A maker of car phone holders finishes the holder's back half by hand: a worker drops a friction pad into the ball socket and screws a lock nut over it. It needs an automatic assembly machine with vibratory feeders that does both jobs, so that one seated worker only loads holders. We are a small builder of special machines. We sell them singly to plastics factories, about 20 of this kind a year. No permanent moulds or press dies are made for them, and our deburring tumbler takes nothing over 300 mm long.

The work is fixed. The holder is a plate 100 x 54 x 8 mm with 12 mm corners, weighing 25 g. Its threaded boss, 22 mm across and 12 mm high with a 2 mm pitch, stands 26 mm off the middle. The nut is 30 mm across, 16 mm high and 5 g; its top 5 mm is a cone, and it goes on open side down. The pad is soft, 12 mm across and 3 mm thick. Nuts and pads arrive loose. Finished holders leave on the customer's belt behind the machine.

| Target or limit | Value |
|---|---|
| Output | at least 500 an hour |
| Nut | six turns, then 0.4 N·m; a wrong count is reported |
| Time between refills | at least 20 min |
| Floor space, without belt | 1,550 x 1,150 mm |
| Mass, for the customer's lift truck | 250 kg at most |
| Supply | 220 V single phase, 900 W; air at 5 bar |
| Belt face | 830 mm above the floor |
| Operator's safety | hands clear while work is carried on; a stop in reach |
| Air failure | no raised part drops |
| Selling price | about €24,000 |

The designer's answer:

**What 500 an hour asks**

One holder must leave every 7.2 s. A single nest visited by every tool is the cheapest layout, but its times add up: about 3 s to load, 1.3 s for the pad, 2.7 s for the nut and 1.5 s to lift out make 8.5 s. So the jobs run side by side on a dial with four nests: load at the right, pad at the front, nut at the left, unload at the back. The longest chain is the nut's: lower and grip 1.1 s, lift 0.4, swing 0.7, lower 0.3, screw 1.1, release and rise 0.6, swing back 0.7, index 1.2. That is 6.1 s, and the worker has 4.9 s of it for loading.

A third feeder for holders would free the worker, but not at this price. Hand loading stays, and an optical sensor checks that the boss lies the right way round.

**Where the bowls stand**

Twenty minutes of work is 167 nuts. A bowl 300 mm across, filled 60 mm deep, holds about 3.8 litres. At 60% packing and 11.3 cm³ a nut, that is 200 nuts, or 24 minutes. The pad bowl's 246 mm would hold only about 130 nuts, or 16 minutes, so the two bowls differ.

If the nut bowl stood on the table, its outlet would lie 250 mm up, while the track's floor is at 52 mm. Its rail, 426 mm across, would also fill half the table's width. It therefore gets its own pedestal, 582 mm high, close enough to the table to keep the machine within 1,550 mm. The belt sets the table's height: a holder lies 58 mm above the table, so with the table's face at 780 mm it can be let go just above the belt. The pad bowl stays on the table, and its pads drop 188 mm down a chute at 66°. The chute's cover leaves 5.2 mm, too little for two 3 mm pads to ride on each other.

**Getting nuts the right way up**

The cone does the sorting. A blade 3.2 mm wide sits 14.6 mm above a ledge that narrows to 16.5 mm. An upright nut has drawn in 3.6 mm at that height, so it passes, with its centre 1.5 mm inside the ledge's edge. An inverted nut is pushed 3.2 mm inward; its centre comes 1.7 mm past the edge and it falls back. These margins are small and are to be tested with moulded nuts.

Each bowl twists on three packs of two spring leaves, 1.5 mm thick for the nuts at 50 Hz and 2 mm for the pads at 100 Hz. I estimate 54 and 98 Hz with empty bowls; variable-frequency controllers take up the error. Soft rubber feet let a feeder bounce at about 30 Hz, well below 100 Hz but closer to 50 Hz than I would like. How much of the nut bowl's shaking reaches its pedestal must be worked out, and softer feet chosen if it is too much.

**Counting turns and feeling the torque**

Only the nut spindle has to count turns and limit torque, so it alone gets a servo. The other strokes need neither and use air, which serves the price.

The servo's 0.64 N·m passes through a 30:54 tooth belt and gives about 1.1 N·m after losses, against the 0.4 needed. The belt also lets the 1 kg motor sit 33 mm from the swing axis. Over the spindle it would sit at 109 mm, with about seven times the inertia. Two rubber-faced fingers grip with 30 N each: 2 x 30 N x 15 mm x 0.8 friction = 0.72 N·m. Below a friction of about 0.45 they slip, so oily nuts are a risk. We have yet to ask the buyer whether his come dry; if not, the gripper must be a stronger one.

The head sinks under its own 21 N and follows the thread. Thread friction from that weight is about 21 N x 11 mm x 0.3 = 0.07 N·m, which does not hide the 0.4. The nut is home if the torque comes after 5.5 to 6.5 turns with the slide at its third switch, 14 mm above the height where it picks a nut up.

The spindle bearings are only 15 mm apart, and the fingertips hang 118 mm below the lower one. Each 0.01 mm of bearing play becomes about 0.08 mm at the tips. The 0.8 mm lead-in on boss and nut absorbs that, with the nest's 0.2 mm of play each way.

**Force in hand on the other axes**

- Dial: about 5 kg as a disc of 0.18 m radius is 0.08 kg·m². Turning 90° in 0.6 s peaks near 24 rad/s², or 2 N·m, against the cam indexer's 20. Its dwell locks the dial.
- Head swing: the lifted 2.1 kg taken at 109 mm, which also covers the light parts near the axis, reaching 200°/s in 0.1 s, needs 0.87 N·m; the rotary table gives 1.8.
- Head lift: 21 N against 113 N.
- Pick arm: 0.5 kg at 84 mm, reaching 300°/s in 0.1 s, needs 0.18 N·m of 0.9. Its lift carries about 3 N of 78.
- Unloader: 1.2 kg reaching 0.4 m/s in 0.1 s needs 5 N of 88. Its lift carries about 3 N of 50.

**Making twenty a year**

The table top is 12 mm aluminium. In steel it would add about 40 kg and take the machine from 215 to 255 kg, over the limit. Stations and tracks are milled aluminium plate. Nests and fingers are acetal, which does not mark the work.

The bowls are TIG-welded from stainless 304: mostly laser-cut sheet rolled to single radii, with bent rails and spun cones, so no press die is needed. The drive bases and pedestal foot are sand-cast iron: a simple pattern suits this number, and the mass steadies the shaking bowls. The cabinet is slotted profile with sheet-steel panels. Most edges that a hand meets are broken by 0.3 mm; pieces over 300 mm miss the tumbler and are done at the bench, or on the router for the table top.

Rotary tables, slides, grippers, indexer, magnets and controls are bought, except for one small board that drives the valves.

**Lines that have to move**

Looms rise through three 36 mm holes in the table, each closed by a split rubber insert. The gripper's air runs down the hollow spindle from a rotary fitting, so nothing winds up. The servo's cables are clipped to the table and to the turning upright, with slack below for the swing and above for the lift.

**Putting it together and keeping it running**

The frame goes up first, then the wired mounting plate. The indexer is hung under the top before the top is fitted. The rotary tables of head and pick arm are screwed down first and built up from there; the unloader comes complete from the bench. Each of the three stands on two pins, so it returns to place after service. Where both pins enter a bought unit, one is a diamond pin that takes up the error in its hole spacing. The bowls follow, then the column, panels and door. Once the bowls' feet have settled, the nut rail is set 2 mm from its track. A hinged, locked door gives access to the controls.

**Check against the brief**

- Output: 6.1 s, or 590 an hour, by adding strokes; to be tested with a worker and full bowls.
- Seated worker: not shown. The cabinet's panel stands flush with the table's edge and leaves no room for knees; below the buttons it must be set back, while they stay as far from the dial, and the reach to the load nest checked from a seat.
- Nut: six turns (12 mm at 2 mm) and 0.4 N·m are met by calculation; grip on real nuts and the report of a wrong count are to be tested.
- Refills: about 24 min at 500 an hour; to be tested.
- Floor space: met as drawn, without the guard: 1,425 x 1,022 mm of the 1,550 x 1,150 allowed, over pedestal feet, button shrouds, pad pan and unloader.
- Mass: about 215 kg estimated without the guard, against 250 kg; the guard's weight has to be added before this counts as met.
- Supply: the loads' ratings add up to 745 W, and motor losses bring them near 870 W. That is close to the limit, so it is to be tested. The air units are rated at 5 bar.
- Belt: met; the holder is released with its underside at 838 mm, an 8 mm drop.
- Safety: missed in part, the rest to be tested. The dial turns only with both hands on their buttons, and a stop lies between them. But the buttons are about 170 mm from the dial's sweep, which a hand at 1.6 m/s crosses in 0.11 s; the indexer must stop sooner. The dial's corners pass 4 mm from the pick arm's base. Nothing guards a second person, and the head, pick arm and unloader move while the worker loads. I accepted this for open loading, but it can't stay: a fixed guard with interlocked doors must keep hands from the tools and from the dial outside the load nest, within the 35 kg and the floor space still free, and it adds to the price. Each button lies 75 mm deep in a shroud of steel box section, as a bare one would have to stand 250 mm further off, more than the floor space allows. A thumb, about 70 mm long, doesn't reach it, and the fingers that do are held back from the dial; this is to be tried with large and small hands. The dial's stopping time from a button's release must be measured; if it is over 0.11 s the buttons must move out, and the 125 mm of free floor length has room for that up to about 0.16 s.
- Air failure: pilot check valves hold all three lifts; to be tested. The grippers open by spring and the vacuum is made with air, so with the lifts' valves alone a nut, holder or pad being carried would fall. The valve manifold therefore has a pilot check valve on each gripper's line, and a check valve on the vacuum line with a blow-off to release the pad. A gripper's check valve opens only when the jaws are told to open, and its solenoid valve grips at rest, so the full 5 bar stays trapped: 2 x 30 N x 0.8 friction = 48 N, against 0.3 N for the heaviest load of about 30 g. At half a bar of vacuum the cup's 58 mm² pull 2.9 N on a pad of 0.004 N. How long they hold is to be tested.
- Price: not costed; parts, hours and the guard must be summed against the €24,000 before release. Hand loading, one servo, bought air units and the absence of dies serve it.

The model that follows doesn't yet show the guard, the knee room or any shift of the buttons. We can't release the machine until all three are settled.

design.py (build123d, millimetres) builds the pieces and their assembly, and ends with product, the parts list, where each made piece names the folder of its shop programs. Its other words: bodies: what moves as one, the first standing still; joins: how the copies of a body hold; joints: a tree, each at 0 in the pose drawn; after: joints that move first; holds_by: the pair that keeps a setting, or hand, or load; stops: copies that meet at the end of a range; couples: gears, screws, belts and cables; springs: their two ends; cables: drawn only; order: each copy with the way it comes from, and how far; show: about six seconds of the product at work; in_place: wound, tied or threaded where it sits; yearly: how many are made in a year; spec: the ratings, loads, sizes and flows of such a product; lead: screwed in along its way; drives: what moves each axis; tools: tool points with their payload. Part 1 of 8:

FILE: design.py
"""Two-bowl assembly machine: it drops a friction pad into a car phone holder's ball socket and screws the lock nut on."""

import math
from functools import cache

from build123d import *


def cos(degrees):
    return math.cos(math.radians(degrees))


def sin(degrees):
    return math.sin(math.radians(degrees))


def tan(degrees):
    return math.tan(math.radians(degrees))


def polar(radius, angle, centre=(0, 0)):
    return centre[0] + radius * cos(angle), centre[1] + radius * sin(angle)


def grid(us, vs):
    return [(u, v) for u in us for v in vs]


def both(size, middle=0):
    return middle - size, middle + size


UP, DOWN, LEFT, RIGHT, FRONT, BACK = (0, 0, 1), (0, 0, -1), (-1, 0, 0), (1, 0, 0), (0, -1, 0), (0, 1, 0)
STANDING, HANGING = (Align.CENTER, Align.CENTER, Align.MIN), (Align.CENTER, Align.CENTER, Align.MAX)

# Metric screws, by size
PITCH = {3: 0.5, 4: 0.7, 5: 0.8, 6: 1, 8: 1.25, 10: 1.5, 12: 1.75}
TAP_DRILL = {3: 2.5, 4: 3.3, 5: 4.2, 6: 5, 8: 6.8, 10: 8.5, 12: 10.2}
CLEARANCE = {3: 3.4, 4: 4.5, 5: 5.5, 6: 6.6, 8: 9, 10: 11, 12: 13.5}
COUNTERBORE = {3: 6.5, 4: 8, 5: 10, 6: 11, 8: 15, 10: 18}
CAP_HEAD = {3: (5.5, 2.5), 4: (7, 3), 5: (8.5, 4), 6: (10, 5), 8: (13, 6), 10: (16, 8)}  # diameter, key
BUTTON_HEAD = {3: (5.7, 1.65, 2), 4: (7.6, 2.2, 2.5), 5: (9.5, 2.75, 3), 6: (10.5, 3.3, 4), 8: (14, 4.4, 5)}  # diameter, height, key
WASHER = {4: (4.3, 9, 0.8), 5: (5.3, 10, 1), 6: (6.4, 12, 1.6), 8: (8.4, 16, 1.6), 10: (10.5, 20, 2)}  # bore, outside, thickness
CLINCH = {3: (4.2, 6.35, 1.5), 4: (5.4, 7.9, 2), 5: (6.4, 8.7, 2)}  # hole, body, height
NUT = {4: (7, 3.2), 5: (8, 4.7), 8: (13, 6.8), 12: (18, 10.8)}  # across flats, height
LEAD_IN, DOWEL_PRESS = 0.5, 0.02  # a pressed m6 dowel's hole is reamed so much under
DOWEL_D, DOWEL_L, DOWEL_TIGHT, DOWEL_FREE, DOWEL_DEEP = 4, 10, 3.98, 4.02, 6  # dowels place every station and each joint of the head
DIAMOND_PIN = {4: (3.96, 1), 6: (5.93, 1.5)}  # head, land: the second pin into a bought unit takes up 0.07 or 0.12 of error in its holes' distance
EDGE_BREAK = 0.3  # on the cut edges of sheet and plate that a hand meets

# The work: a holder's back plate with its ball socket, the lock nut, and the friction pad
LOCK_NUT_D, LOCK_NUT_H, LOCK_NUT_HOLE, NUT_PITCH = 30, 16, 16, 2  # its flutes and its thread are not drawn
PAD_D, PAD_T, THREAD_LEAD_IN = 12, 3, 0.8

DECK_Z = 780  # the table's face; every station's heights count from it

# Cabinet: 40 x 40 profile with 8 mm slots, joined by standard connectors: a plate in the slot and an M8 screw into the tapped core
DECK_W, DECK_FRONT, DECK_BACK, DECK_T, DECK_CORNER = 800, -400, 420, 12, 40
BAR, BAR_CORNER, BAR_CORE, BAR_VOID, CORE_THREAD, FOOT_THREAD = 40, 2, 6.8, (12, 18), 18, 35
SLOT_W, SLOT_LIP, SLOT_ROOM, SLOT_SHOULDER, SLOT_FLOOR, SLOT_DEEP = 8.2, 4.3, 20, 7, 9.6, 12.2
CONNECTOR_W, CONNECTOR_L, CONNECTOR_T, CONNECTOR_LUG, KEY_HOLE = 19, 38, 2.5, 4, 7
FRAME_FRONT, POST_FOOT_Z, LOW_RAIL_Z, MID_POST_X = -280, 50, 110, -152
FRAME_TOP = DECK_Z - DECK_T
TOP_RAIL_Z, POST_L = FRAME_TOP - BAR / 2, FRAME_TOP - POST_FOOT_Z
POST_X, FRONT_Y, BACK_Y = (DECK_W - BAR) / 2, FRAME_FRONT + BAR / 2, DECK_BACK - BAR / 2
POSTS = [(-POST_X, FRONT_Y), (POST_X, FRONT_Y), (POST_X, BACK_Y), (-POST_X, BACK_Y)]
LONG_RAIL_L, SIDE_RAIL_L, OPENING_H = 2 * POST_X - BAR, BACK_Y - FRONT_Y - BAR, TOP_RAIL_Z - LOW_RAIL_Z - BAR
MIDDLE_Y, MIDDLE_Z = (FRONT_Y + BACK_Y) / 2, (LOW_RAIL_Z + TOP_RAIL_Z) / 2
FOOT_H, FOOT_STUD = 21, 60
PANEL_T, PANEL_BEND, PANEL_CORNER, PANEL_LAP, PANEL_SCREW_Z = 1.2, 1.2, 3, 30, 245
LOUVRE_PANEL_W, LOUVRE_PANEL_H, LOUVRE_FLANGE = POST_X + MID_POST_X - BAR - 0.1, OPENING_H - 2, 30
LOUVRE_X = (MID_POST_X - POST_X) / 2
LOUVRE_L, LOUVRE_W, LOUVRE_H, LOUVRE_PITCH, LOUVRE_TOP, LOUVRE_COUNT = 75, 18, 5, 34.5, 609, 14
LOUVRES = [LOUVRE_TOP - MIDDLE_Z - k * LOUVRE_PITCH for k in range(LOUVRE_COUNT)]
INLET_X, MAINS_INLET_Z, AIR_INLET_Z = -330, 330, 200
FLOOR_SCREWS = grid(both(POST_X), both(200))
DOOR_X, DOOR_H, DOOR_BAR, DOOR_T, DOOR_GROOVE = (-130, 358), OPENING_H - 6, 30, 15, (1.6, 1.4, 8)  # groove: lip, width, depth
DOOR_W = DOOR_X[1] - DOOR_X[0]
HINGE_X, HINGE_Z, HINGE_L, HINGE_W, HINGE_T, HINGE_KNUCKLE, HINGE_PIN, HINGE_HOLES = 362, both(206, MIDDLE_Z), 50, 31, 5, 12, 6, both(12)
HINGE_ARM, DOOR_OPEN = POST_X - HINGE_X, 184
CATCH_Z, CATCH_T, STRIKE_D, STRIKE_T = 600, 5, 16, 3
LOCK_X, LOCK_D, LOCK_FLATS, LOCK_L, LOCK_HEAD, PLUG_D, PLUG_SQUARE, CAM_L, CAM_T, LOCK_TURN = -86, 19, 16, 14, 3, 12, 7, 52, 2, 90  # 19 mm cam lock
DOOR_BOND_X = 280
# Under the table's edge at the load station: two buttons, one for each hand, that release the dial, a stop between them, and the main switch. y and z
HAND_BUTTONS_AT, LOAD_STOP_AT, MAIN_SWITCH_AT = grid(both(200, 104), [690]), (104, 690), (325, 605)
SHROUD_W, SHROUD_H, SHROUD_WALL, SHROUD_DEEP = 100, 60, 2, 85  # box section round each hand button

# Controls on the mounting plate, seen from the door: x, z and outside sizes
PLATE_W, PLATE_H, PLATE_T, PLATE_Y = 600, OPENING_H + 2 * PANEL_LAP, 2, BACK_Y - BAR / 2
PLATE_SCREWS = grid(both(250), both((TOP_RAIL_Z - LOW_RAIL_Z) / 2))
DIN_Z, DIN_L, DIN_SCREWS = 540, 560, grid((-270, 0, 270), [0])  # top-hat rail 35 x 7.5, EN 60715
DIN_MODULES = {"breaker": (-245, 36, 82, 70), "contactor": (-195, 45, 78, 80), "safety relay": (-146, 45, 100, 112), "supply": (-100, 40, 125, 113), "plc": (12, 175, 90, 75), "terminals": (197, 88, 50, 42),
               "indexer relay": (112, 18, 90, 70), "two-hand relay": (138, 23, 100, 112), "fibre amplifiers": (260, 33, 70, 36)}
PLATE_UNITS = {"servo drive": (-240, 350, 50, 160, 130), "feeder controllers": (-110, 350, 150, 110, 60), "valves": (150, 200, 200, 100, 55), "air unit": (-200, 185, 110, 80, 60)}
UNIT_EAR, UNIT_EAR_T = 12, 3
HEAD_VALVE_AT = (-55, 30)  # on the manifold, the port that lifts the head
HOLD_VALVES_X = (-36, 0, 73)  # and the check valves that keep the nut, the holder and the pad when the air goes
BOARD_AT, BOARD_W, BOARD_H, BOARD_T, BOARD_LIFT = (150, 360), 160, 70, 1.6, 8
BOARD_HOLES = grid(both(BOARD_W / 2 - 5), both(BOARD_H / 2 - 5))
EARTH_AT, DECK_EARTH, DOOR_EARTH = (-280, 640), (-240, 270), (14, 0)

# Table top and dial. The dial turns clockwise: load at the right, pad at the front, nut at the left, unload at the back.
DECK_SINK = 8.5
SPARE_HOLES = [(-382, -322), (-360, -360), (-335, -175), (-138, -35), (-80, -57), (-39, 38), (-50, -32), (-80, -361), (-127, -311), (47, -375), (-110, -14)]
CABLE_HOLES, CABLE_HOLE_D = [(-96, -200), (-205, 335), (255, -105)], 36
CABLE_WAYS = [[(-9, -3, 7), (-2, -10, 7), (-1, 2, 6), (8, 6, 5), (7, -4, 9), (-9, 6, 3), (-3, 10, 4)], [(-1, -8, 13), (7, 4, 13), (-10, 2, 7), (-4, 10, 7), (10, -8, 3)], [(-3, 0, 13), (8, 3, 4)]]  # x, y, diameter
SEAL_SQUEEZE = 0.6
DIAL_AT, DIAL_FLATS, DIAL_SIDE, DIAL_Z, DIAL_T, DIAL_BORE = (162, 104), 356, 120, 24, 12, 30
DIAL_SCREWS, DIAL_DOWEL = [polar(26, 45 + 90 * k) for k in range(4)], [(26, 0)]
INDEXER_W, INDEXER_H, INDEXER_PILOT, INDEXER_FLANGE, INDEXER_SCREWS = 130, 115, 80, 70, grid(both(52), both(52))
INDEXER_DOWELS = grid(both(52), [0])
NEST_R, NEST_L, NEST_W, NEST_H, NEST_FLOOR, NEST_POST, NEST_WAIST = 114, 120, 96, 36, 22, 31, 72
NEST_SLEEVE_D, NEST_SLEEVE_L = 10, 27  # steel sleeves take the screws' load off the acetal
NEST_PLAY, NEST_LEAD_IN = 0.4, 2
NEST_SCREWS, NEST_DOWELS = grid(both(NEST_L / 2 - 13), both(NEST_W / 2 - 10)), grid(both(35), [0])
HOLDER_L, HOLDER_W, HOLDER_T, HOLDER_CORNER, HOLDER_BOSS, HOLDER_BOSS_H, HOLDER_SOCKET, HOLDER_SOCKET_FLOOR = 100, 54, 8, 12, 22, 12, 17, 4
SOCKET_R = 140  # from the dial's axis to each ball socket
NEST_Z = DIAL_Z + DIAL_T
HOLDER_Z = NEST_Z + NEST_FLOOR
SENSOR_X, SENSOR_BEAM_Z, SENSOR_SIZE, SENSOR_HOLES = 386, 75, (20, 11, 31), grid([-6], both(12.7))  # it looks over the nest at the boss, which a missing or reversed holder doesn't show
SENSOR_LENS = 4  # from the sensor's middle: the lower lens sends the beam, the upper one receives it
SENSOR_Z = SENSOR_BEAM_Z + SENSOR_LENS
SENSOR_POST_T, SENSOR_POST_FOOT, SENSOR_POST_FOOT_T = 8, 38, 8

# Bought air units. A rotary table: its case lies along x, with the axis in the middle.
HEAD_ROTARY = dict(length=117, width=65, height=37, table=60, top=48, pcd=44, m=5, bolt=6, bolts=46, dowels=[(-30, -20), (30, 20)])
PICK_ROTARY = dict(length=92, width=50, height=34, table=48, top=47, pcd=35, m=4, bolt=5, bolts=35, dowels=[(-22, -15), (22, 15)])
ROTARY_PILOT, PILOT_PLAY, ROTARY_SINK, PORT_THREAD = 20, 0.04, 9, 7
PORT_STUD, CHECK_VALVE_L, PILOT_Z, PILOT_L = 4, 22, 11, 12
THROTTLE_H, THROTTLE_ELBOW_Z, THROTTLE_ELBOW_L, TRAVERSE_ELBOWS = 25, 9, 18, 120  # the traverse's elbows point up and to the left
GRIPPER_T, GRIPPER_W, GRIPPER_H, GRIPPER_SCREWS, GRIPPER_PILOT = 24, 34, 52, grid([0], both(12.5)), 16  # its jaws move along y
JAW_W, JAW_Y, JAW_END, JAW_STROKE, JAW_SCREW_Z = 8, (2, 7), -68, 3, (-57, -64)  # a jaw is drawn shut
FINGER_W, FINGER_T, FINGER_BACK, FINGER_TIP, FINGER_ABOVE, JAW_GRIPS = 16, 4, 19, -85, 1, 2  # the pads meet the nut after 2 of the 3 mm, with the tips 1 mm above its underside
GRIP_PAD_D, GRIP_PAD_T, GRIP_PAD_PROUD, CUP_PLAY, SHOULDER_PLAY = 6, 3, 0.4, 0.1, 0.2

# Screwing head. Its pieces are drawn about the swing axis, with heights above the table.
NUT_PICK, NUT_FLOOR_Z = (-54, 48), 52  # the last nut on the track
NUT_PLACE = (DIAL_AT[0] - SOCKET_R, DIAL_AT[1])
HEAD_X = -74
HEAD_Y = ((NUT_PLACE[0] - HEAD_X) ** 2 - (NUT_PICK[0] - HEAD_X) ** 2 + NUT_PLACE[1] ** 2 - NUT_PICK[1] ** 2) / 2 / (NUT_PLACE[1] - NUT_PICK[1])  # as far from the one as from the other
SPINDLE_X, SPINDLE_Y = NUT_PICK[0] - HEAD_X, NUT_PICK[1] - HEAD_Y
HEAD_SWING = math.degrees(math.atan2(NUT_PLACE[1] - HEAD_Y, NUT_PLACE[0] - HEAD_X) - math.atan2(SPINDLE_Y, SPINDLE_X))
TURN_PLATE_D, TURN_PLATE_T = 64, 12
SLIDE_W, SLIDE_Y, SLIDE_TABLE_T, SLIDE_Z, SLIDE_TABLE_Z, HEAD_LIFT = 40, (5, 37), 8, (61, 153), 92, 40
SLIDE_SCREWS, SLIDE_TOP_SCREWS = grid(both(12), [84]) + grid([0], (112, 140)), grid(both(14), (14, 30))
UPRIGHT_T, UPRIGHT_TOP = 12, 153
UPRIGHT_Z = HEAD_ROTARY["top"] + TURN_PLATE_T
UPRIGHT_Y, UPRIGHT_CLIP_Z = SLIDE_Y[1] + UPRIGHT_T / 2, 125
UPRIGHT_SCREWS, UPRIGHT_DOWELS = grid(both(6.5), [UPRIGHT_Y]), grid(both(15.5), [UPRIGHT_Y])
SLIDE_DOWELS, SLIDE_TOP_DOWELS = grid([0], (74, 126)), grid(both(15), [22])
MOTOR_PLATE_Z, MOTOR_PLATE_T, NOSE_T, NOSE_R, NOSE_BACK = 187, 9, 25, 32, 42
BELT_PITCH, BELT_W, BELT_TEETH, MOTOR_TEETH, SPINDLE_TEETH, BELT_CENTRES, BELT_SLACK = 3, 9, 96, 30, 54, 80.2, (-7, 1.5)  # HTD 3M; with the motor pushed in, the belt passes the flanges
PULLEY_Z, PULLEY_H, PULLEY_FLANGE, PULLEY_HUB = 170, 13, 1.2, 8
MOTOR_Y = SPINDLE_Y + BELT_CENTRES
SERVO_W, SERVO_L, SERVO_FLANGE, SERVO_PILOT, SERVO_SHAFT, SERVO_SHAFT_L = 60, 98, 7, 50, 14, 30  # 60 mm servo flange: pilot 50, four holes on 70
SERVO_HOLES = [polar(35, 45 + 90 * k) for k in range(4)]
SERVO_CORNER, SERVO_SEAMS, SERVO_TIES, TIE_W, TIE_T = 17, (16, 70), (33, 39, 76), 3.6, 1.1
BEARING_BORE, BEARING_D, BEARING_W, BEARING_RACE, BEARING_LIP = 15, 28, 7, 19.2, 3  # 6902
SPINDLE_FLANGE_D, SPINDLE_Z, SPINDLE_TOP, SPINDLE_AIR, KEY_W, KEY_L = 52, 160, 227, 4.2, 5, 10
BEARING_Z = (MOTOR_PLATE_Z + BEARING_LIP, MOTOR_PLATE_Z + NOSE_T - BEARING_W)
NOSE_TOP = MOTOR_PLATE_Z + NOSE_T
SPACER_D, SPACER_BORE = 18.6, 15.1
SPINDLE_WAY = (4.8, 36)  # the wider, lower length of the air bore
CAP_D, CAP_T, CAP_FLAT, CAP_SCREWS = 42, 3, 15, [polar(17.3, 60 + 120 * k) for k in range(3)]
FLAG_D, FLAG_T, FLAG_H, FLAG_NOTCH, SHAFT_NUT_H = 40, 4, 8, 7, 5
HOME_SWITCH_X, HOME_SWITCH_SCREWS = 25, grid([0], (8, 16))  # its face stands 1 mm off the flag
HEAD_LOW = NUT_FLOOR_Z + FINGER_ABOVE - FINGER_TIP - SPINDLE_Z
HEAD_HIGH = HEAD_LOW + HEAD_LIFT

# Twin-rod cylinders: the rods lie side by side along x and point along z
TWIN_W, TWIN_T, TWIN_DEAD, TWIN_RODS, TWIN_PLATE, TWIN_SCREWS = 41, 17, 46, grid(both(9), [0]), 8, grid(both(16), [0])

# Pick arm. Its pieces are drawn about the swing axis, with the arm along x.
PAD_PICK = (46, -105)  # the last pad on the track
PAD_PLACE = (DIAL_AT[0], DIAL_AT[1] - SOCKET_R)
PICK_Y, PICK_LIFT, PICK_OFFSET, PICK_PLATE_T = -113, 25, 18, 13
PICK_X = ((PAD_PLACE[1] - PICK_Y) ** 2 - (PAD_PICK[1] - PICK_Y) ** 2 + PAD_PLACE[0] ** 2 - PAD_PICK[0] ** 2) / 2 / (PAD_PLACE[0] - PAD_PICK[0])
PICK_REACH = math.dist(PAD_PICK, (PICK_X, PICK_Y))
PICK_HEADING = math.degrees(math.atan2(PAD_PICK[1] - PICK_Y, PAD_PICK[0] - PICK_X))
PICK_SWING = PICK_HEADING - math.degrees(math.atan2(PAD_PLACE[1] - PICK_Y, PAD_PLACE[0] - PICK_X))
PICK_CYLINDER_Z = PICK_ROTARY["top"] + PICK_PLATE_T
ARM_Z, ARM_W, ARM_H, ARM_TAIL, ARM_NOSE, ARM_SLIT = PICK_CYLINDER_Z + TWIN_DEAD + 2 * PICK_LIFT + 2 + TWIN_PLATE, 20, 18, 14, 18, 4.5
TUBE_D, TUBE_BORE, TUBE_Z, CUP_DROP = 14, 4, (99, 205), 9

# Unloader. Its pieces are drawn about the post's right face, with heights above the table.
UNLOADER_AT, UNLOADER_FOOT_T = (62, 357), 15
UNLOADER_POST_W, UNLOADER_POST_T, UNLOADER_POST_TOP, UNLOADER_POST_STEP = 34, 25, 267, 58
UNLOADER_WINDOW, UNLOADER_WINDOW_Z, UNLOADER_POST_SCREWS = 18, (160, 255), grid((-26, -8), [0])
UNLOADER_FOOT_DOWELS, UNLOADER_POST_DOWELS = [(-49, -6), (-15, 38)], grid([-17], (-10, 7))
BEAM_T, BEAM_Z, BEAM_SCREW_Z = 10, (168, 250), (185, 235)
RODLESS_W, RODLESS_END, RODLESS_SLIDER, TRAVERSE = 45, 12, 74, 300
RODLESS_FRONT = DIAL_AT[1] + SOCKET_R - UNLOADER_AT[1] - RODLESS_SLIDER / 2 - RODLESS_END
RODLESS_L = 2 * RODLESS_END + RODLESS_SLIDER + TRAVERSE
CARRIAGE_Y = DIAL_AT[1] + SOCKET_R + TRAVERSE - UNLOADER_AT[1]
CARRIAGE_X, CARRIAGE_T, CARRIAGE_W, CARRIAGE_Z, CARRIAGE_SCREWS = BEAM_T + RODLESS_W + 1, 10, 50, (182, 297), grid(both(17), (192, 226))
UNLOAD_LIFT, UNLOAD_PLATE_T = 40, 9
TWIN_SIDE_HOLES = grid(both(17), (15, 50))
UNLOAD_PLATE_Z = CARRIAGE_Z[1] - TWIN_DEAD - UNLOAD_LIFT - 2 - TWIN_PLATE - UNLOAD_PLATE_T
UNLOAD_OFFSET = DIAL_AT[0] - UNLOADER_AT[0] - CARRIAGE_X - CARRIAGE_T - TWIN_T / 2

# Linear feeders. Each is drawn about its own middle and feeds along x; its leaves lean back, so that the carrier throws forward and up.
LINEAR_LEAN, SIDE_PLATE_T, LINEAR_CLAMP_T, LINEAR_GAP = 13, 2, 3, 0.8
NUT_LINEAR_AT, PAD_LINEAR_AT, MASS_RELIEF = (-248, -38), (2, -136), (8, 5)
NUT_LINEAR_SIZES = dict(m=5, span=64, width=60, foot=(-73, 87), foot_w=64, foot_t=13, mass_top=48, carrier=(96, 112), leaf_w=40, leaf_t=1.2, clamp_h=14, pole=22, magnet_l=56,
                        side_z=(26, 102), slots=grid([-20], (62, 85)), window=19, side_screws=grid((-40, 5, 50), [38]), throw=0.3)
PAD_LINEAR_SIZES = dict(m=4, span=34, width=36, foot=(-46, 54), foot_w=46, foot_t=10, mass_top=29, carrier=(58, 70), leaf_w=24, leaf_t=0.8, clamp_h=10, pole=8, magnet_l=34,
                        side_z=(14, 64), slots=grid([-16], (37, 50)), window=10, side_screws=grid((-4, 10), [21]), throw=0.2)
TOP_PLATE_X, TOP_PLATE_Y, TOP_PLATE_T, TOP_PLATE_SCREWS = (-81, 86), (-32, 76), 8, grid((-62, 42), both(16))
NUT_TRACK_X, NUT_TRACK_W, NUT_TRACK_Z, NUT_TRACK_PLAY, FINGER_NOTCH = (-468, -23), 36, (42, 57), 1.5, 18
TRACK_STOP_L = NUT_TRACK_X[1] - NUT_PICK[0] - LOCK_NUT_D / 2
HANGER_X, HANGER_T, HANGER_SCREWS, HANGER_TRACK_SCREWS = (-74, 96), 12, (-57, 73), (-55, 10, 75)
HANGER_Y = NUT_PICK[1] - NUT_TRACK_W / 2 - NUT_LINEAR_AT[1] - HANGER_T
STAY_W, FIBRE_X, FIBRE_Z, FIBRE_BRACKET_W = 14, -370, 62, 14
PAD_TRACK_W, PAD_TRACK_Y, PAD_TRACK_Z, PAD_FLOOR_Z, PAD_TRACK_STEP, PAD_GROOVE = 20, (-238, -94), (34, 66), 62, 48, 14
PAD_BAR_X, PAD_BAR_Y, PAD_BAR_T, PAD_BAR_SCREWS = (-16, -3), (-246, -104), 6, (-242, -162, -112)
PAD_BRACKET_T, PAD_BRACKET_Y, PAD_BRACKET_SCREWS, PAD_TRACK_SCREW_Z = 8, (-146, -104), grid([6], (-141, -131)), 41

# Pedestal of the nut feeder: a cast three-legged base under a welded column
HUB_D, HUB_Z, HUB_HOLLOW, HUB_ROOF, CAST_DRAFT = 190, (88, 146), 164, 20, 2
LEG_ANGLES, LEG_L, LEG_W, LEG_TOP, LEG_FOOT_R = (-170, -50, 70), 260, 55, 133, 235
BIG_FOOT_D, BIG_FOOT_H, BIG_FOOT_STUD = 70, 40, 170
PEDESTAL_TUBE_D, PEDESTAL_TUBE_WALL, PEDESTAL_T, PEDESTAL_DISC_D, PEDESTAL_VENT = 108, 4, 12, 412, 12
PEDESTAL_SCREWS, HUB_SPOT_FACE = [polar(71, a + 60) for a in LEG_ANGLES], 1.5  # their heads bear on spot faces in the hub's roof
HUB_SEAT_Z = HUB_Z[1] - HUB_ROOF + HUB_SPOT_FACE

# Bowl drives: both have the same seats, carrier and magnet. Heights count from the base's underside.
NUT_FEEDER_AT, PAD_FEEDER_AT, PEDESTAL_TOP = (-672, 222), (207, -268), 582
NUT_DRIVE = dict(base_r=156, cover_r=146, cover_h=121, foot_r=134, foot_from=-6, hand=1, leaf_t=1.5, cable=20, twist=0.2)  # feeds anticlockwise at 50 Hz; twist in degrees each way
PAD_DRIVE = dict(base_r=131, cover_r=124, cover_h=125, foot_r=112, foot_from=45, hand=-1, leaf_t=2, cable=50, twist=0.1)  # feeds clockwise at 100 Hz
FULL_TWIST = 0.2  # with its controller turned right up
BASE_RIM_H, BASE_H, BASE_RIM_W, BASE_HOLLOW, BASE_DRAFT = 38, 47, 40, 20, 2
COVER_T, COVER_SCREW_Z, COVER_SCREW_ANGLES, COVER_CABLE_Z, COVER_CABLE_D = 1, 43, (35, 150), 100, 14
SPRING_ROOM, SPRING_R, SPRING_LEAN, SPRING_ANGLES, SPRING_W, SPRING_PACK = 106, 90, 25, (0, 120, 240), 25, 5  # they throw at 17 degrees on the nuts' track, and are narrow because the twist also bends them edgewise
SEAT_L, SEAT_W, SEAT_H, SEAT_HOLE_Z, SEAT_SCREWS, SEAT_SINK = 42, 40, 30, 18, grid([-32], both(10)), 11
LEAF_L, LEAF_BORE, SHIM_H, CLAMP_D, CLAMP_T = 100, 10.2, 23, 24, 4  # the close bores hold the carrier's height to 0.2
LEAF_HOLE = (SPRING_ROOM - 2 * SEAT_HOLE_Z - SPRING_PACK * sin(SPRING_LEAN)) / 2 / cos(SPRING_LEAN)
SEAT_SHIFT = LEAF_HOLE * sin(SPRING_LEAN) - SPRING_PACK / 2 * cos(SPRING_LEAN)
CARRIER_R, CARRIER_T, BOWL_DOWELS, BOWL_DOWEL_HOLE = 116, 15, grid(both(52), [0]), 6.03  # two dowels carry the bowl's torque
CARRIER_Z = BASE_H + SPRING_ROOM
MAGNET_L, MAGNET_W, MAGNET_H, MAGNET_FOOT, MAGNET_SCREWS, MAGNET_GAP = 96, 44, 85, 8, grid([0], both(46)), 1
MAGNET_SHIM, MAGNET_SHIM_T = (30, 35), 1  # a slotted shim under each foot, picked from a set in steps of 0.1, trims the gap to a feeler gauge
MAGNET_Z = BASE_H + MAGNET_SHIM_T
ARMATURE_H, ARMATURE_EAR, ARMATURE_SCREWS = CARRIER_Z - MAGNET_Z - MAGNET_H - MAGNET_GAP, 6, grid([0], both(32))
DRIVE_EARTH, DRIVE_CORD = polar(85, 60), 7
MOUNT_D, MOUNT_H, MOUNT_STUD = 40, 18, 16
CUP_D, CUP_H, CUP_FLOOR = 45, 10, 5
FOOT_PLATE_T, FOOT_PLATE_R, FOOT_TOE, FOOT_TOE_R, FOOT_SLOT, FOOT_BOLT = 3, 28, 52, 14, 12, 48
DRIVE_LIFT = CUP_FLOOR + MOUNT_H
NUT_FOOT_TOES, PAD_FOOT_TOES = (-50, 84, 130, -112), (20, 195, 200, -15)  # where each fixing plate points

# Bowls: TIG-welded stainless, drawn about their own axis from the underside. A track's height is that of its upper face.
WALL_T, BAND_T, TRACK_T, BOWL_FLOOR_T, WELD_GAP, GUARD_WIRE = 2, 1.5, 2, 4, 0.05, 3
CONE_T, CONE_TOP_R, CONE_BEND, BOSS_D, BOSS_H = 1.5, 22, 6, 36, 28
PAD_CONE, NUT_CONE = (85, 10, CONE_BEND), (98, 17, 80)  # radius, brim and the bend between: each cone sheds the parts into its spiral's lane
SPIRAL_SINK = 0.2  # a spiral grows out of a notch in the floor, from so far under its face
NUT_SPIRAL_BANK = 5  # the track falls toward the wall and keeps the nuts against it

NUT_BOWL_R, NUT_SPIRAL_W, NUT_SPIRAL_PITCH, NUT_LEDGE_Z, NUT_GATE, NUT_WALL_TOP = 150, 32, 72, 172, (185, 386), (182, 203)  # the wall is cut down between the gate's angles
NUT_RIM_AT, NUT_RIM_R, NUT_RIM_END, NUT_SKIRT_R, NUT_SKIRT_H, NUT_LEDGE_INSIDE = (-9, 0), 165, 335, 162, 20, ((4, 0), 120)
NUT_RIM_ANGLES, NUT_SKIRT_ANGLES = (NUT_GATE[0] - 8, NUT_RIM_END), (NUT_GATE[0] + 1, NUT_RIM_END)
# A wiper lets one layer of nuts pass, and steers the rest off the track. Under the ledge the track keeps 34 mm of headroom, more than two nuts.
WIPER_W, WIPER_SPAN, WIPER_ROOM, WIPER_ANGLES = 22, 65, 19, (62, -127)
NUT_GUIDE_AT, NUT_GUIDE_R, NUT_GUIDE_ANGLES, NUT_FENCE_H = polar(27, 315), 122, (184, 244), 8  # it steers the nuts out to the rim
# An upright nut's cone passes under the selector; one that lies upside down is pushed 3.2 mm inward, off the narrowed ledge.
SELECTOR_W, SELECTOR_ANGLES, SELECTOR_ROOM, NARROWS_W, NARROWS_ANGLES = 3.2, (272, 306), 14.6, 16.5, (285, 306)
RIM_WINDOW, RIM_WINDOW_H, RIM_TAB_W = (314, NUT_RIM_END), 18, 4  # sorted nuts leave under the rim's end
RIM_TAB_ROOT = polar(NUT_RIM_R, NUT_RIM_END - 0.7, NUT_RIM_AT)
NUT_RAIL_AT, NUT_RAIL_W, NUT_RAIL_FROM, NUT_RAIL_GAP = polar(31, 140), 38, 15, 2
NUT_RAIL_R = NUT_FEEDER_AT[1] + NUT_RAIL_AT[1] - NUT_PICK[1]
NUT_RAIL_Z = DECK_Z + NUT_FLOOR_Z - PEDESTAL_TOP - DRIVE_LIFT - CARRIER_Z - CARRIER_T
NUT_RAIL_TURN, NUT_RAIL_RUN = 270 - NUT_RAIL_FROM, NUT_TRACK_X[0] - NUT_RAIL_GAP - NUT_FEEDER_AT[0] - NUT_RAIL_AT[0]
NUT_RAIL_PITCH = (NUT_RAIL_Z - NUT_LEDGE_Z) * 360 / NUT_RAIL_TURN
GUARD_Z, TOP_GUARD_FROM, NUT_GUARD_OUT = 7, 228, (NUT_RAIL_W - GUARD_WIRE) / 2
LANE_R, LANE_FENCE_FROM, NARROWS_SLOPE_END = 158, -58, -44  # one arc, between a fence and the outer guard, leads from the rim to the rail
LANE_AT = polar(NUT_RAIL_R - LANE_R, NUT_RAIL_FROM, NUT_RAIL_AT)
LANE_FENCE_R = LANE_R - NUT_GUARD_OUT + GUARD_WIRE / 2
RIM_TAB_ANGLE = math.degrees(math.atan2(RIM_TAB_ROOT[1] - LANE_AT[1], RIM_TAB_ROOT[0] - LANE_AT[0]))
HOOP_T, HOOP_ROOM, HOOP_BAR, HOOP_GUSSET = 3, 22, (5, 8), 6
MIDDLE_HOOP, PLAIN_HOOP_X, GUSSET_HOOP_X = 140, 40, 140
SHORT_HOOPS, LONG_HOOPS = both(112, MIDDLE_HOOP), both(62, MIDDLE_HOOP)  # no guard spans more than 230 mm, so it rings far above the drive's 50 Hz

PAD_BOWL_R, PAD_BOWL_H, PAD_SPIRAL_W, PAD_SPIRAL_PITCH, PAD_LEDGE_Z, PAD_GATE = 123, 110, 24, 30, 90, (124, 231)
PAD_RIM_AT, PAD_RIM_R, PAD_RIM_ANGLES, PAD_RIM_H, PAD_LEDGE_INSIDE = (-13, 8.5), 130, (85, 255), 20, ((-4, 15), 107)
PAD_NARROWS_R, PAD_NARROWS_END = 112, 219  # only the row of pads along the wall stays on the ledge
PAD_GUIDE_R, PAD_GUIDE_ANGLES, PAD_GUIDE_H = PAD_LEDGE_INSIDE[1] + 1 + BAND_T, (127, 214), 5  # it steers that row out past the wall's end
PAD_RAIL_W, PAD_RAIL_Z, PAD_RAIL_FROM, PAD_RAIL_LEAVES, CHUTE_BEND, CHUTE_SLOPE = 14, 60, 90, -112, 30, 66
PAD_RAIL_R = PAD_BOWL_R + WELD_GAP + PAD_RAIL_W / 2
PAD_RAIL_PITCH = (PAD_RAIL_Z - PAD_LEDGE_Z) * 360 / PAD_RAIL_FROM
PAD_RAIL_CORNER = PAD_RAIL_LEAVES + 180
PAD_RAIL_RUN = (PAD_PICK[0] - PAD_FEEDER_AT[0] + CHUTE_BEND - (PAD_RAIL_R - CHUTE_BEND) * cos(PAD_RAIL_LEAVES)) / sin(PAD_RAIL_LEAVES)
CHUTE_Y = (PAD_RAIL_R - CHUTE_BEND) * sin(PAD_RAIL_LEAVES) - PAD_RAIL_RUN * cos(PAD_RAIL_LEAVES)
CHUTE_STEP = 1  # down to the track, so that no pad catches when the rubber feet settle
CHUTE_DROP = DRIVE_LIFT + CARRIER_Z + CARRIER_T + PAD_RAIL_Z - PAD_FLOOR_Z - CHUTE_STEP
CHUTE_RUN = (CHUTE_DROP - 2 * CHUTE_BEND * (1 - cos(CHUTE_SLOPE))) / sin(CHUTE_SLOPE)
CHUTE_END_Y = PAD_FEEDER_AT[1] + CHUTE_Y + 2 * CHUTE_BEND * sin(CHUTE_SLOPE) + CHUTE_RUN * cos(CHUTE_SLOPE)
PAD_GUARD_Z, PAD_GUARD_FROM, PAD_GUARD_LEAD, RAMP_GUARD_H = (-2, 8), -80, 35, 6
PAD_COVER_W, PAD_COVER_FROM, PAD_COVER_Z, CHEEK_BELOW = 8, -55, 5.2, 12
CHUTE_GUSSET_Z, CHUTE_GUSSET_Y, CHUTE_GUSSET_FLARE = 4, (-23, -3), 9  # it ties the chute to the bowl, so that it rings far above the drive's 100 Hz
CLIP_H, CLIP_ANGLE, CLIP_RUN, CLIP_SLOPES, CHUTE_STAY_ANGLE, CHUTE_STAY_H, CHUTE_EYE_RUN = 7, -104, 20, (20, 130), -152, 18, 75
PAN_AT, PAN_R, PAN_ANGLES, PAN_Z, PAN_FLOOR_Z, PAN_END_TOP, PAN_MEETS = (15, 0), 161, (-88, 100), (19, 67), 28, 54, -112
RETURN_WINDOW = ((-108, -86), (PAN_FLOOR_Z, 40))  # rejected pads go back into the bowl

# Operator's column
COLUMN_AT, COLUMN_WAY, COLUMN_D, COLUMN_WALL, COLUMN_TOP = (-299, 360), 30, 57, 3, 423
COLUMN_FOOT_D, COLUMN_FLANGE_T, COLUMN_COLLAR_D, COLUMN_COLLAR_H, COLUMN_SLEEVE_D, COLUMN_SLEEVE_H, COLUMN_SHOULDER = 100, 8, 68, 20, 63, 50, 6
BOX_W, BOX_DEEP, BOX_H, BOX_T, BOX_TURN, COLUMN_HEAD_D = 250, 100, 190, 1.5, 35, 92
BOX_SCREWS, COLUMN_BORE = [polar(39, 45 + 90 * k) for k in range(4)], 40
BOX_HATCH, HATCH_CORNER, BOX_LID, BOX_LID_SCREWS = (190, 130), 6, (220, 160), grid(both(102), both(72))
SCREEN_AT, SCREEN_CUT, SCREEN_DEEP, SCREEN_BEZEL, BUTTONS, BUTTON_HOLE = (0, 125), (158, 92), 30, 7, ((25, 35), (-45, 35), (-95, 35)), 22.3

# The nut feeder's controller, on the table
CONTROLLER_AT, CONTROLLER_TURN, CONTROLLER_W, CONTROLLER_L, CONTROLLER_H, CONTROLLER_EAR, CONTROLLER_FOOT_T = (-157, -218), -6, 76, 78, 46, 12, 2
CONTROLLER_PLUG_AT, BOOT_L = (-10, 36), 24
CABLE_CLIPS_AT, CABLE_CLIP_T = ((-388, -24), (-72, -226), (-160, 225)), 4


def seats(way, level, points):
    """Places on a face that looks along way and lies at level; points give the other two coordinates in the order x, y, z."""
    axis = [abs(c) for c in way].index(1)
    return [Plane((*p[:axis], level, *p[axis:]), x_dir=BACK if axis == 0 else RIGHT, z_dir=way).location for p in points]


def moved_to(frame, places):
    return [frame * place for place in places]


def raised(places, by):
    return [place * Pos(0, 0, by) for place in places]


def spot(place, *point):
    return tuple((place * Pos(*point)).position)


def block(xs, ys, zs, mode=Mode.ADD):
    with Locations((min(xs), min(ys), min(zs))):
        Box(*(max(span) - min(span) for span in (xs, ys, zs)), align=Align.MIN, mode=mode)


def bosses(places, d, height):
    with Locations(*places):
        Cylinder(d / 2, height, align=STANDING)


def drilled(places, d, depth):
    with Locations(*places):
        Cylinder(d / 2, depth, align=HANGING, mode=Mode.SUBTRACT)


def tapped(places, m, depth):
    """Blind threads: the tap drill goes three pitches further."""
    drilled(places, m, depth)
    drilled(places, TAP_DRILL[m], depth + 3 * PITCH[m])


def counterbored(places, m, depth, sink):
    drilled(places, CLEARANCE[m], depth)
    drilled(places, COUNTERBORE[m], sink)


def countersunk(places, m, depth):
    drilled(places, CLEARANCE[m], depth)
    with Locations(*places):
        Cone(m / 2, 1.12 * m, 0.62 * m, align=HANGING, mode=Mode.SUBTRACT)


def outline(points, plane=Plane.XY):
    """A closed sketch through points; a third number rounds that corner."""
    with BuildSketch(plane) as sketch:
        with BuildLine():
            Polyline(*[p[:2] for p in points], close=True)
        make_face()
        for p in points:
            if len(p) == 3:
                fillet(sketch.vertices().sort_by_distance((p[0], p[1], 0))[0], p[2])
    return sketch.sketch


def across_y(y):
    """The plane y = const, drawn in x and z; extrude toward BACK or FRONT."""
    return Plane.XZ.offset(-y)


def across_x(x):
    """The plane x = const, drawn in y and z."""
    return Plane.YZ.offset(x)


def turned(profile):
    """The half section of a round piece, as (radius, z), ready to revolve about Z."""
    return outline(profile, Plane.XZ)


def ring_profile(bore, outside, height, edge=LEAD_IN):
    a, b = bore / 2, outside / 2
    return [(a + edge, 0), (b - edge, 0), (b, edge), (b, height - edge), (b - edge, height), (a + edge, height), (a, height - edge), (a, edge)]


def hexagon_socket(z, key, depth):
    with BuildSketch(Plane.XY.offset(z)) as socket:
        RegularPolygon(key / 2, 6, major_radius=False)
    extrude(socket.sketch, -depth, mode=Mode.SUBTRACT)


@cache
def make_screw(m, length):
    (head, key), tip = CAP_HEAD[m], 0.6 * PITCH[m]
    with BuildPart() as screw:
        revolve(turned([(0, -length), (m / 2 - tip, -length), (m / 2, tip - length), (m / 2, 0), (head / 2, 0), (head / 2, 0.9 * m), (head / 2 - 0.1 * m, m), (0, m)]))
        hexagon_socket(m, key, 0.55 * m)
    return screw.part


@cache
def make_button_screw(m, length):
    head, height, key = BUTTON_HEAD[m]
    with BuildPart() as screw:
        revolve(turned([(0, -length), (m / 2, -length), (m / 2, 0), (head / 2, 0), (head / 2, 0.2 * height), (0.4 * head, 0.7 * height), (0.66 * key, height), (0, height)]))
        hexagon_socket(height, key, 0.6 * height)
    return screw.part


@cache
def make_countersunk_screw(m, length):
    with BuildPart() as screw:
        revolve(turned([(0, -length), (m / 2, -length), (m / 2, -0.62 * m), (1.12 * m, 0), (0, 0)]))
        hexagon_socket(0, BUTTON_HEAD[m][2], 0.4 * m)
    return screw.part


@cache
def make_set_screw(m, length):
    with BuildPart() as screw:
        Cylinder(m / 2, length, align=HANGING)
        chamfer(screw.edges().sort_by(Axis.Z)[0], 0.6 * PITCH[m])
        hexagon_socket(0, m / 2, 0.4 * m)
    return screw.part


@cache
def make_washer(m):
    bore, outside, thickness = WASHER[m]
    with BuildPart() as washer:
        Cylinder(outside / 2, thickness, align=STANDING)
        Hole(bore / 2)
    return washer.part


@cache
def make_nut(m):
    with BuildPart() as nut:
        with BuildSketch():
            RegularPolygon(NUT[m][0] / 2, 6, major_radius=False)
            Circle(m / 2, mode=Mode.SUBTRACT)
        extrude(amount=NUT[m][1])
    return nut.part


@cache
def make_dowel(d, length):
    with BuildPart() as dowel:
        Cylinder(d / 2, length, align=STANDING)
        chamfer(dowel.edges().filter_by(GeomType.CIRCLE), 0.1 * d)
    return dowel.part


def across_seam(places):
    """Where a dowel begins that lies half in each of two pieces."""
    return raised(places, -DOWEL_L / 2)


@cache
def make_diamond_pin(d, length):
    """The round shank lies below z = 0 and the head above it; the head is relieved along x, and its two lands look along y."""
    head, land = DIAMOND_PIN[d]
    r, lead, crest = head / 2, 0.1 * d, math.sqrt(head ** 2 - land ** 2) / 2
    diamond = outline([(0.35 * d, 0), (land / 2, crest), (0, d), (-land / 2, crest), (-0.35 * d, 0), (-land / 2, -crest), (0, -d), (land / 2, -crest)])
    with BuildPart() as pin:
        revolve(turned([(0, 0), (r, 0), (r, length / 2 - lead), (r - lead, length / 2), (0, length / 2)]))
        extrude(diamond, length / 2, dir=UP, mode=Mode.INTERSECT)
        Cylinder(d / 2, length / 2, align=HANGING)
        chamfer(pin.edges().sort_by(Axis.Z)[0], lead)
    return pin.part


def second_pin(pair):
    """A diamond pin's place at the second of two seats: its reliefs look toward the first pin, so that it only keeps the unit from turning."""
    first, second = pair
    return Plane(second.position, x_dir=first.position - second.position, z_dir=Plane(second).z_dir).location


def break_rims(faces):
    chamfer([edge for face in faces for edge in face.outer_wire().edges()], EDGE_BREAK)


def profile_outline():
    side = [(-SLOT_W / 2, 0), (-SLOT_W / 2, SLOT_LIP), (-SLOT_ROOM / 2, SLOT_LIP), (-SLOT_ROOM / 2, SLOT_SHOULDER), (-SLOT_FLOOR / 2, SLOT_DEEP)]
    side = [(u, depth - BAR / 2) for u, depth in side + [(-u, depth) for u, depth in side[::-1]]]
    return [(u * cos(a) - v * sin(a), u * sin(a) + v * cos(a), *r) for a in range(0, 360, 90) for u, v, *r in side + [(BAR / 2, -BAR / 2, BAR_CORNER)]]


@cache
def profile_section():
    slotted = outline(profile_outline())
    with BuildSketch() as section:
        add(slotted)
        Circle(BAR_CORE / 2, mode=Mode.SUBTRACT)
        with GridLocations(sum(BAR_VOID), sum(BAR_VOID), 2, 2):
            RectangleRounded(BAR_VOID[1] - BAR_VOID[0], BAR_VOID[1] - BAR_VOID[0], 1, mode=Mode.SUBTRACT)
    return section.sketch


def bar_ends(length):
    return seats(DOWN, 0, [(0, 0)]) + seats(UP, length, [(0, 0)])


def rail(length, cross_holes=()):
    with BuildPart() as bar:
        extrude(profile_section(), length)
        drilled(bar_ends(length), 8, CORE_THREAD)
        if cross_holes:
            drilled(cross_holes, KEY_HOLE, BAR)
    return bar.part


def post_joints():
    """A rail's connector slides down the post's inner slot; the key reaches its screw through the outer face."""
    heights = [(0, z - POST_FOOT_Z) for z in (LOW_RAIL_Z, TOP_RAIL_Z)]
    return seats(LEFT, -BAR / 2, heights) + seats(FRONT, -BAR / 2, heights)


MID_POST_JOINT = seats(BACK, BAR / 2, [(0, LONG_RAIL_L / 2 + MID_POST_X)])

@cache
def make_corner_post():
    with BuildPart() as post:
        extrude(profile_section(), POST_L)
        break_rims([post.faces().sort_by(Axis.Z)[0]])
        drilled(bar_ends(POST_L)[:1], 8, FOOT_THREAD)
        drilled(bar_ends(POST_L)[1:], 8, CORE_THREAD)
        drilled(post_joints(), KEY_HOLE, BAR)
    return post.part


@cache
def make_front_rail():
    return rail(LONG_RAIL_L, MID_POST_JOINT)


@cache
def make_back_rail():
    return rail(LONG_RAIL_L)


@cache
def make_side_rail():
    return rail(SIDE_RAIL_L)


@cache
def make_mid_post():
    return rail(OPENING_H)


@cache
def make_frame_connector():
    """It spreads the screw's load along the slot's lips; its lugs stand in the rail's slots and keep that from turning."""
    with BuildPart() as plate:
        block(both(CONNECTOR_W / 2), both(CONNECTOR_L / 2), (0, CONNECTOR_T))
        for side in (-1, 1):
            block(both(SLOT_W / 2 - 0.1), (side * (CONNECTOR_L / 2 - CONNECTOR_T), side * CONNECTOR_L / 2), (-SLOT_LIP - CONNECTOR_LUG, 0))
        Hole(WASHER[8][0] / 2)
    return plate.part


@cache
def make_slot_nut(m):
    """For slot 8; its shoulders bear on z = 0."""
    with BuildPart() as nut:
        extrude(outline([(-6.75, 0), (-6.75, -4), (-4.35, -6.4), (4.35, -6.4), (6.75, -4), (6.75, 0), (3.9, 0), (3.9, 1.2), (-3.9, 1.2), (-3.9, 0)], across_x(-8)), 22, dir=RIGHT)
        Hole(m / 2)
    return nut.part


def in_slots(places, upright=False):
    return [place * Pos(0, 0, -SLOT_LIP) * Rot(0, 0, 90 * upright) for place in places]


def levelling_foot(m, stud, d, height):
    with BuildPart() as foot:
        revolve(turned([(0, -height), (d / 2, -height), (d / 2, -0.8 * height), (0.22 * d, -0.3 * height), (m / 2, -0.3 * height), (m / 2, stud), (0, stud)]))
        with BuildSketch():
            RegularPolygon(0.65 * m, 6, major_radius=False)
        extrude(amount=-0.3 * height)
    return foot.part


@cache
def make_cabinet_foot():
    return levelling_foot(8, FOOT_STUD, 40, FOOT_H)


def channel(width, depth, t, r):
    """The section of a folded U: its web lies on v = 0, its legs rise to depth."""
    w = width / 2
    return [(-w, depth), (-w, 0, r + t), (w, 0, r + t), (w, depth), (w - t, depth), (w - t, t, r), (t - w, t, r), (t - w, depth)]


def louvre_hood(y):
    """What one louvre encloses, standing out from the plane y; it is open at its lower edge."""
    a, w, h = LOUVRE_L / 2, LOUVRE_W / 2, LOUVRE_H
    foot, crest = [Vector(u, y, v) for u, v in ((-a, -w), (a, -w), (a, w), (-a, w))], [Vector(u, y - h, -w) for u in (h - a, a - h)]
    faces = [foot, [foot[0], foot[1], crest[1], crest[0]], [foot[1], foot[2], crest[1]], [foot[2], foot[3], crest[0], crest[1]], [foot[3], foot[0], crest[0]]]
    return Solid(Shell([Face(Wire.make_polygon(corners)) for corners in faces])).fix()


@cache
def make_louvre_panel():
    with BuildPart() as panel:
        extrude(outline(channel(LOUVRE_PANEL_W, LOUVRE_FLANGE, PANEL_T, PANEL_BEND)), LOUVRE_PANEL_H / 2, both=True)
        break_rims(panel.faces().filter_by(Axis.Z))
        with Locations(*[(0, 0, z) for z in LOUVRES]):
            add(louvre_hood(0))
            add(louvre_hood(PANEL_T), mode=Mode.SUBTRACT)
            Box(LOUVRE_L - 2 * PANEL_T, PANEL_T, LOUVRE_W, align=(Align.CENTER, Align.MIN, Align.CENTER), mode=Mode.PRIVATE)
        chamfer([edge for edge in panel.edges().filter_by(Plane.XY) if edge.bounding_box().min.Y < 0.1 - LOUVRE_H], EDGE_BREAK)  # the louvres' lips
        for way, side in ((LEFT, -1), (RIGHT, 1)):
            drilled(seats(way, side * LOUVRE_PANEL_W / 2, grid([BAR / 2], both(PANEL_SCREW_Z))), 6.6, PANEL_T)
    return panel.part


def flat_panel(width, height, t, holes):
    """holes: (diameter, points)."""
    with BuildPart() as panel:
        with BuildSketch():
            RectangleRounded(width, height, PANEL_CORNER)
            for d, points in holes:
                with Locations(*points):
                    Circle(d / 2, mode=Mode.SUBTRACT)
        extrude(amount=t)
    return panel.part


def dressed(blank):
    """A plate or strip with the edges of its lowest and its highest face broken."""
    with BuildPart() as plate:
        add(blank)
        faces = plate.faces().sort_by(Axis.Z)
        break_rims([faces[0], faces[-1]])
    return plate.part


SIDE_PANEL_SCREWS, BACK_PANEL_SCREWS = grid(both((BACK_Y - FRONT_Y) / 2), both(PANEL_SCREW_Z)), grid(both(POST_X), both(PANEL_SCREW_Z))


@cache
def make_side_panel():
    return dressed(flat_panel(SIDE_RAIL_L + 2 * PANEL_LAP, OPENING_H + 2 * PANEL_LAP, PANEL_T, [(CLEARANCE[5], SIDE_PANEL_SCREWS)]))


SWITCH_HOLES = [(y - MIDDLE_Y, z - MIDDLE_Z) for y, z in (*HAND_BUTTONS_AT, LOAD_STOP_AT, MAIN_SWITCH_AT)]


@cache
def make_switch_panel():
    return dressed(flat_panel(SIDE_RAIL_L + 2 * PANEL_LAP, OPENING_H + 2 * PANEL_LAP, PANEL_T, [(CLEARANCE[5], SIDE_PANEL_SCREWS), (BUTTON_HOLE, SWITCH_HOLES)]))


@cache
def make_back_panel():
    inlets = [(20.5, [(-INLET_X, MAINS_INLET_Z - MIDDLE_Z), (-INLET_X, AIR_INLET_Z - MIDDLE_Z)])]
    return dressed(flat_panel(LONG_RAIL_L + 2 * PANEL_LAP, OPENING_H + 2 * PANEL_LAP, PANEL_T, [(CLEARANCE[5], BACK_PANEL_SCREWS)] + inlets))


@cache
def make_cabinet_floor():
    with BuildPart() as floor:
        add(flat_panel(LONG_RAIL_L + 2 * PANEL_LAP, SIDE_RAIL_L + 2 * PANEL_LAP, PANEL_T, [(CLEARANCE[5], FLOOR_SCREWS)]))
        with Locations(*[(x, y - MIDDLE_Y) for x, y in POSTS]):
            Box(BAR + 2, BAR + 2, BAR, mode=Mode.SUBTRACT)
    return dressed(floor.part)


def door_section():
    lip, width, depth = DOOR_GROOVE
    return [(0, 0), (DOOR_BAR, 0), (DOOR_BAR, lip), (DOOR_BAR - depth, lip), (DOOR_BAR - depth, lip + width), (DOOR_BAR, lip + width), (DOOR_BAR, DOOR_T), (0, DOOR_T)]


DOOR_CORNER = (DOOR_BAR / 2 - 3, DOOR_T / 2 + 1)  # the corner screw, in the section
STILE_SCREWS = seats(LEFT, 0, grid([DOOR_CORNER[1]], both(DOOR_H / 2 - DOOR_CORNER[0])))
STRIKE_SEAT = seats(BACK, DOOR_T, [(DOOR_BAR / 2 - 3, CATCH_Z - MIDDLE_Z)])


def door_stile(holes, m, depth, earth=()):
    with BuildPart() as stile:
        extrude(outline(door_section()), DOOR_H / 2, both=True)
        counterbored(STILE_SCREWS, 5, DOOR_BAR, 10)
        tapped(holes, m, depth)
        if earth:
            tapped(earth, 4, 8)
    return stile.part


@cache
def make_catch_stile():
    return door_stile(STRIKE_SEAT, 4, 8)


@cache
def make_hinge_stile():
    return door_stile(seats(FRONT, 0, [(DOOR_X[1] - HINGE_X + HINGE_ARM, z + dz - MIDDLE_Z) for z in HINGE_Z for dz in HINGE_HOLES]), 5, DOOR_T, seats(BACK, DOOR_T, [DOOR_EARTH]))


@cache
def make_door_rail():
    half = DOOR_W / 2 - DOOR_BAR
    with BuildPart() as bar:
        extrude(outline(door_section()), half, both=True)
        tapped(seats(UP, half, [DOOR_CORNER]) + seats(DOWN, -half, [DOOR_CORNER]), 5, 12)
    return bar.part


@cache
def make_door_panel():
    border, middle = 2 * (DOOR_BAR - DOOR_GROOVE[2]) + 0.4, sum(DOOR_X) / 2
    with BuildPart() as panel:
        add(flat_panel(DOOR_W - border, DOOR_H - border, PANEL_T, [(CLEARANCE[4], [(DOOR_BOND_X - middle, 0)])]))
        with BuildSketch():
            with Locations((LOCK_X - middle, 0)):
                Circle(LOCK_D / 2 + 0.1)
                Rectangle(2 * LOCK_D, LOCK_FLATS + 0.2, mode=Mode.INTERSECT)
        extrude(amount=PANEL_T, mode=Mode.SUBTRACT)
    return panel.part


@cache
def make_lock_body():
    with BuildPart() as body:
        with BuildSketch():
            Circle(LOCK_D / 2)
            Rectangle(2 * LOCK_D, LOCK_FLATS, mode=Mode.INTERSECT)
        extrude(amount=-LOCK_L)
        Cylinder(LOCK_D / 2 + 1.5, LOCK_HEAD, align=STANDING)
        Hole(PLUG_D / 2 + 0.03)
        cut_sector(LOCK_D / 2, (-20, 20 + LOCK_TURN), (0.5, LOCK_HEAD - 0.5))  # the plug's stops
    return body.part


CAM_Z = -LOCK_L - 0.4 - CAM_T
PLUG_TAP = seats(DOWN, CAM_Z + 0.1, [(0, 0)])


@cache
def make_lock_plug():
    with BuildPart() as plug:
        bosses([Pos(0, 0, CAM_Z + CAM_T)], PLUG_D, LOCK_HEAD - CAM_Z - CAM_T)
        block(both(PLUG_SQUARE / 2), both(PLUG_SQUARE / 2), (CAM_Z + 0.1, 0))
        extrude(Pos(0, 0, 0.53) * sector(LOCK_D / 2 - 0.1, both(20)), LOCK_HEAD - 1.06, dir=UP)
        block(both(0.8), both(4), (-6, LOCK_HEAD), Mode.SUBTRACT)  # keyway
        drilled(PLUG_TAP, 4, 8)
    return plug.part


@cache
def make_lock_cam():
    """Its tip turns into the mid post's slot."""
    with BuildPart() as cam:
        with BuildSketch():
            with Locations((4 - CAM_L / 2, 0)):
                SlotOverall(CAM_L + 8, 16)
            Rectangle(PLUG_SQUARE + 0.05, PLUG_SQUARE + 0.05, mode=Mode.SUBTRACT)
        extrude(amount=CAM_T)
    return cam.part
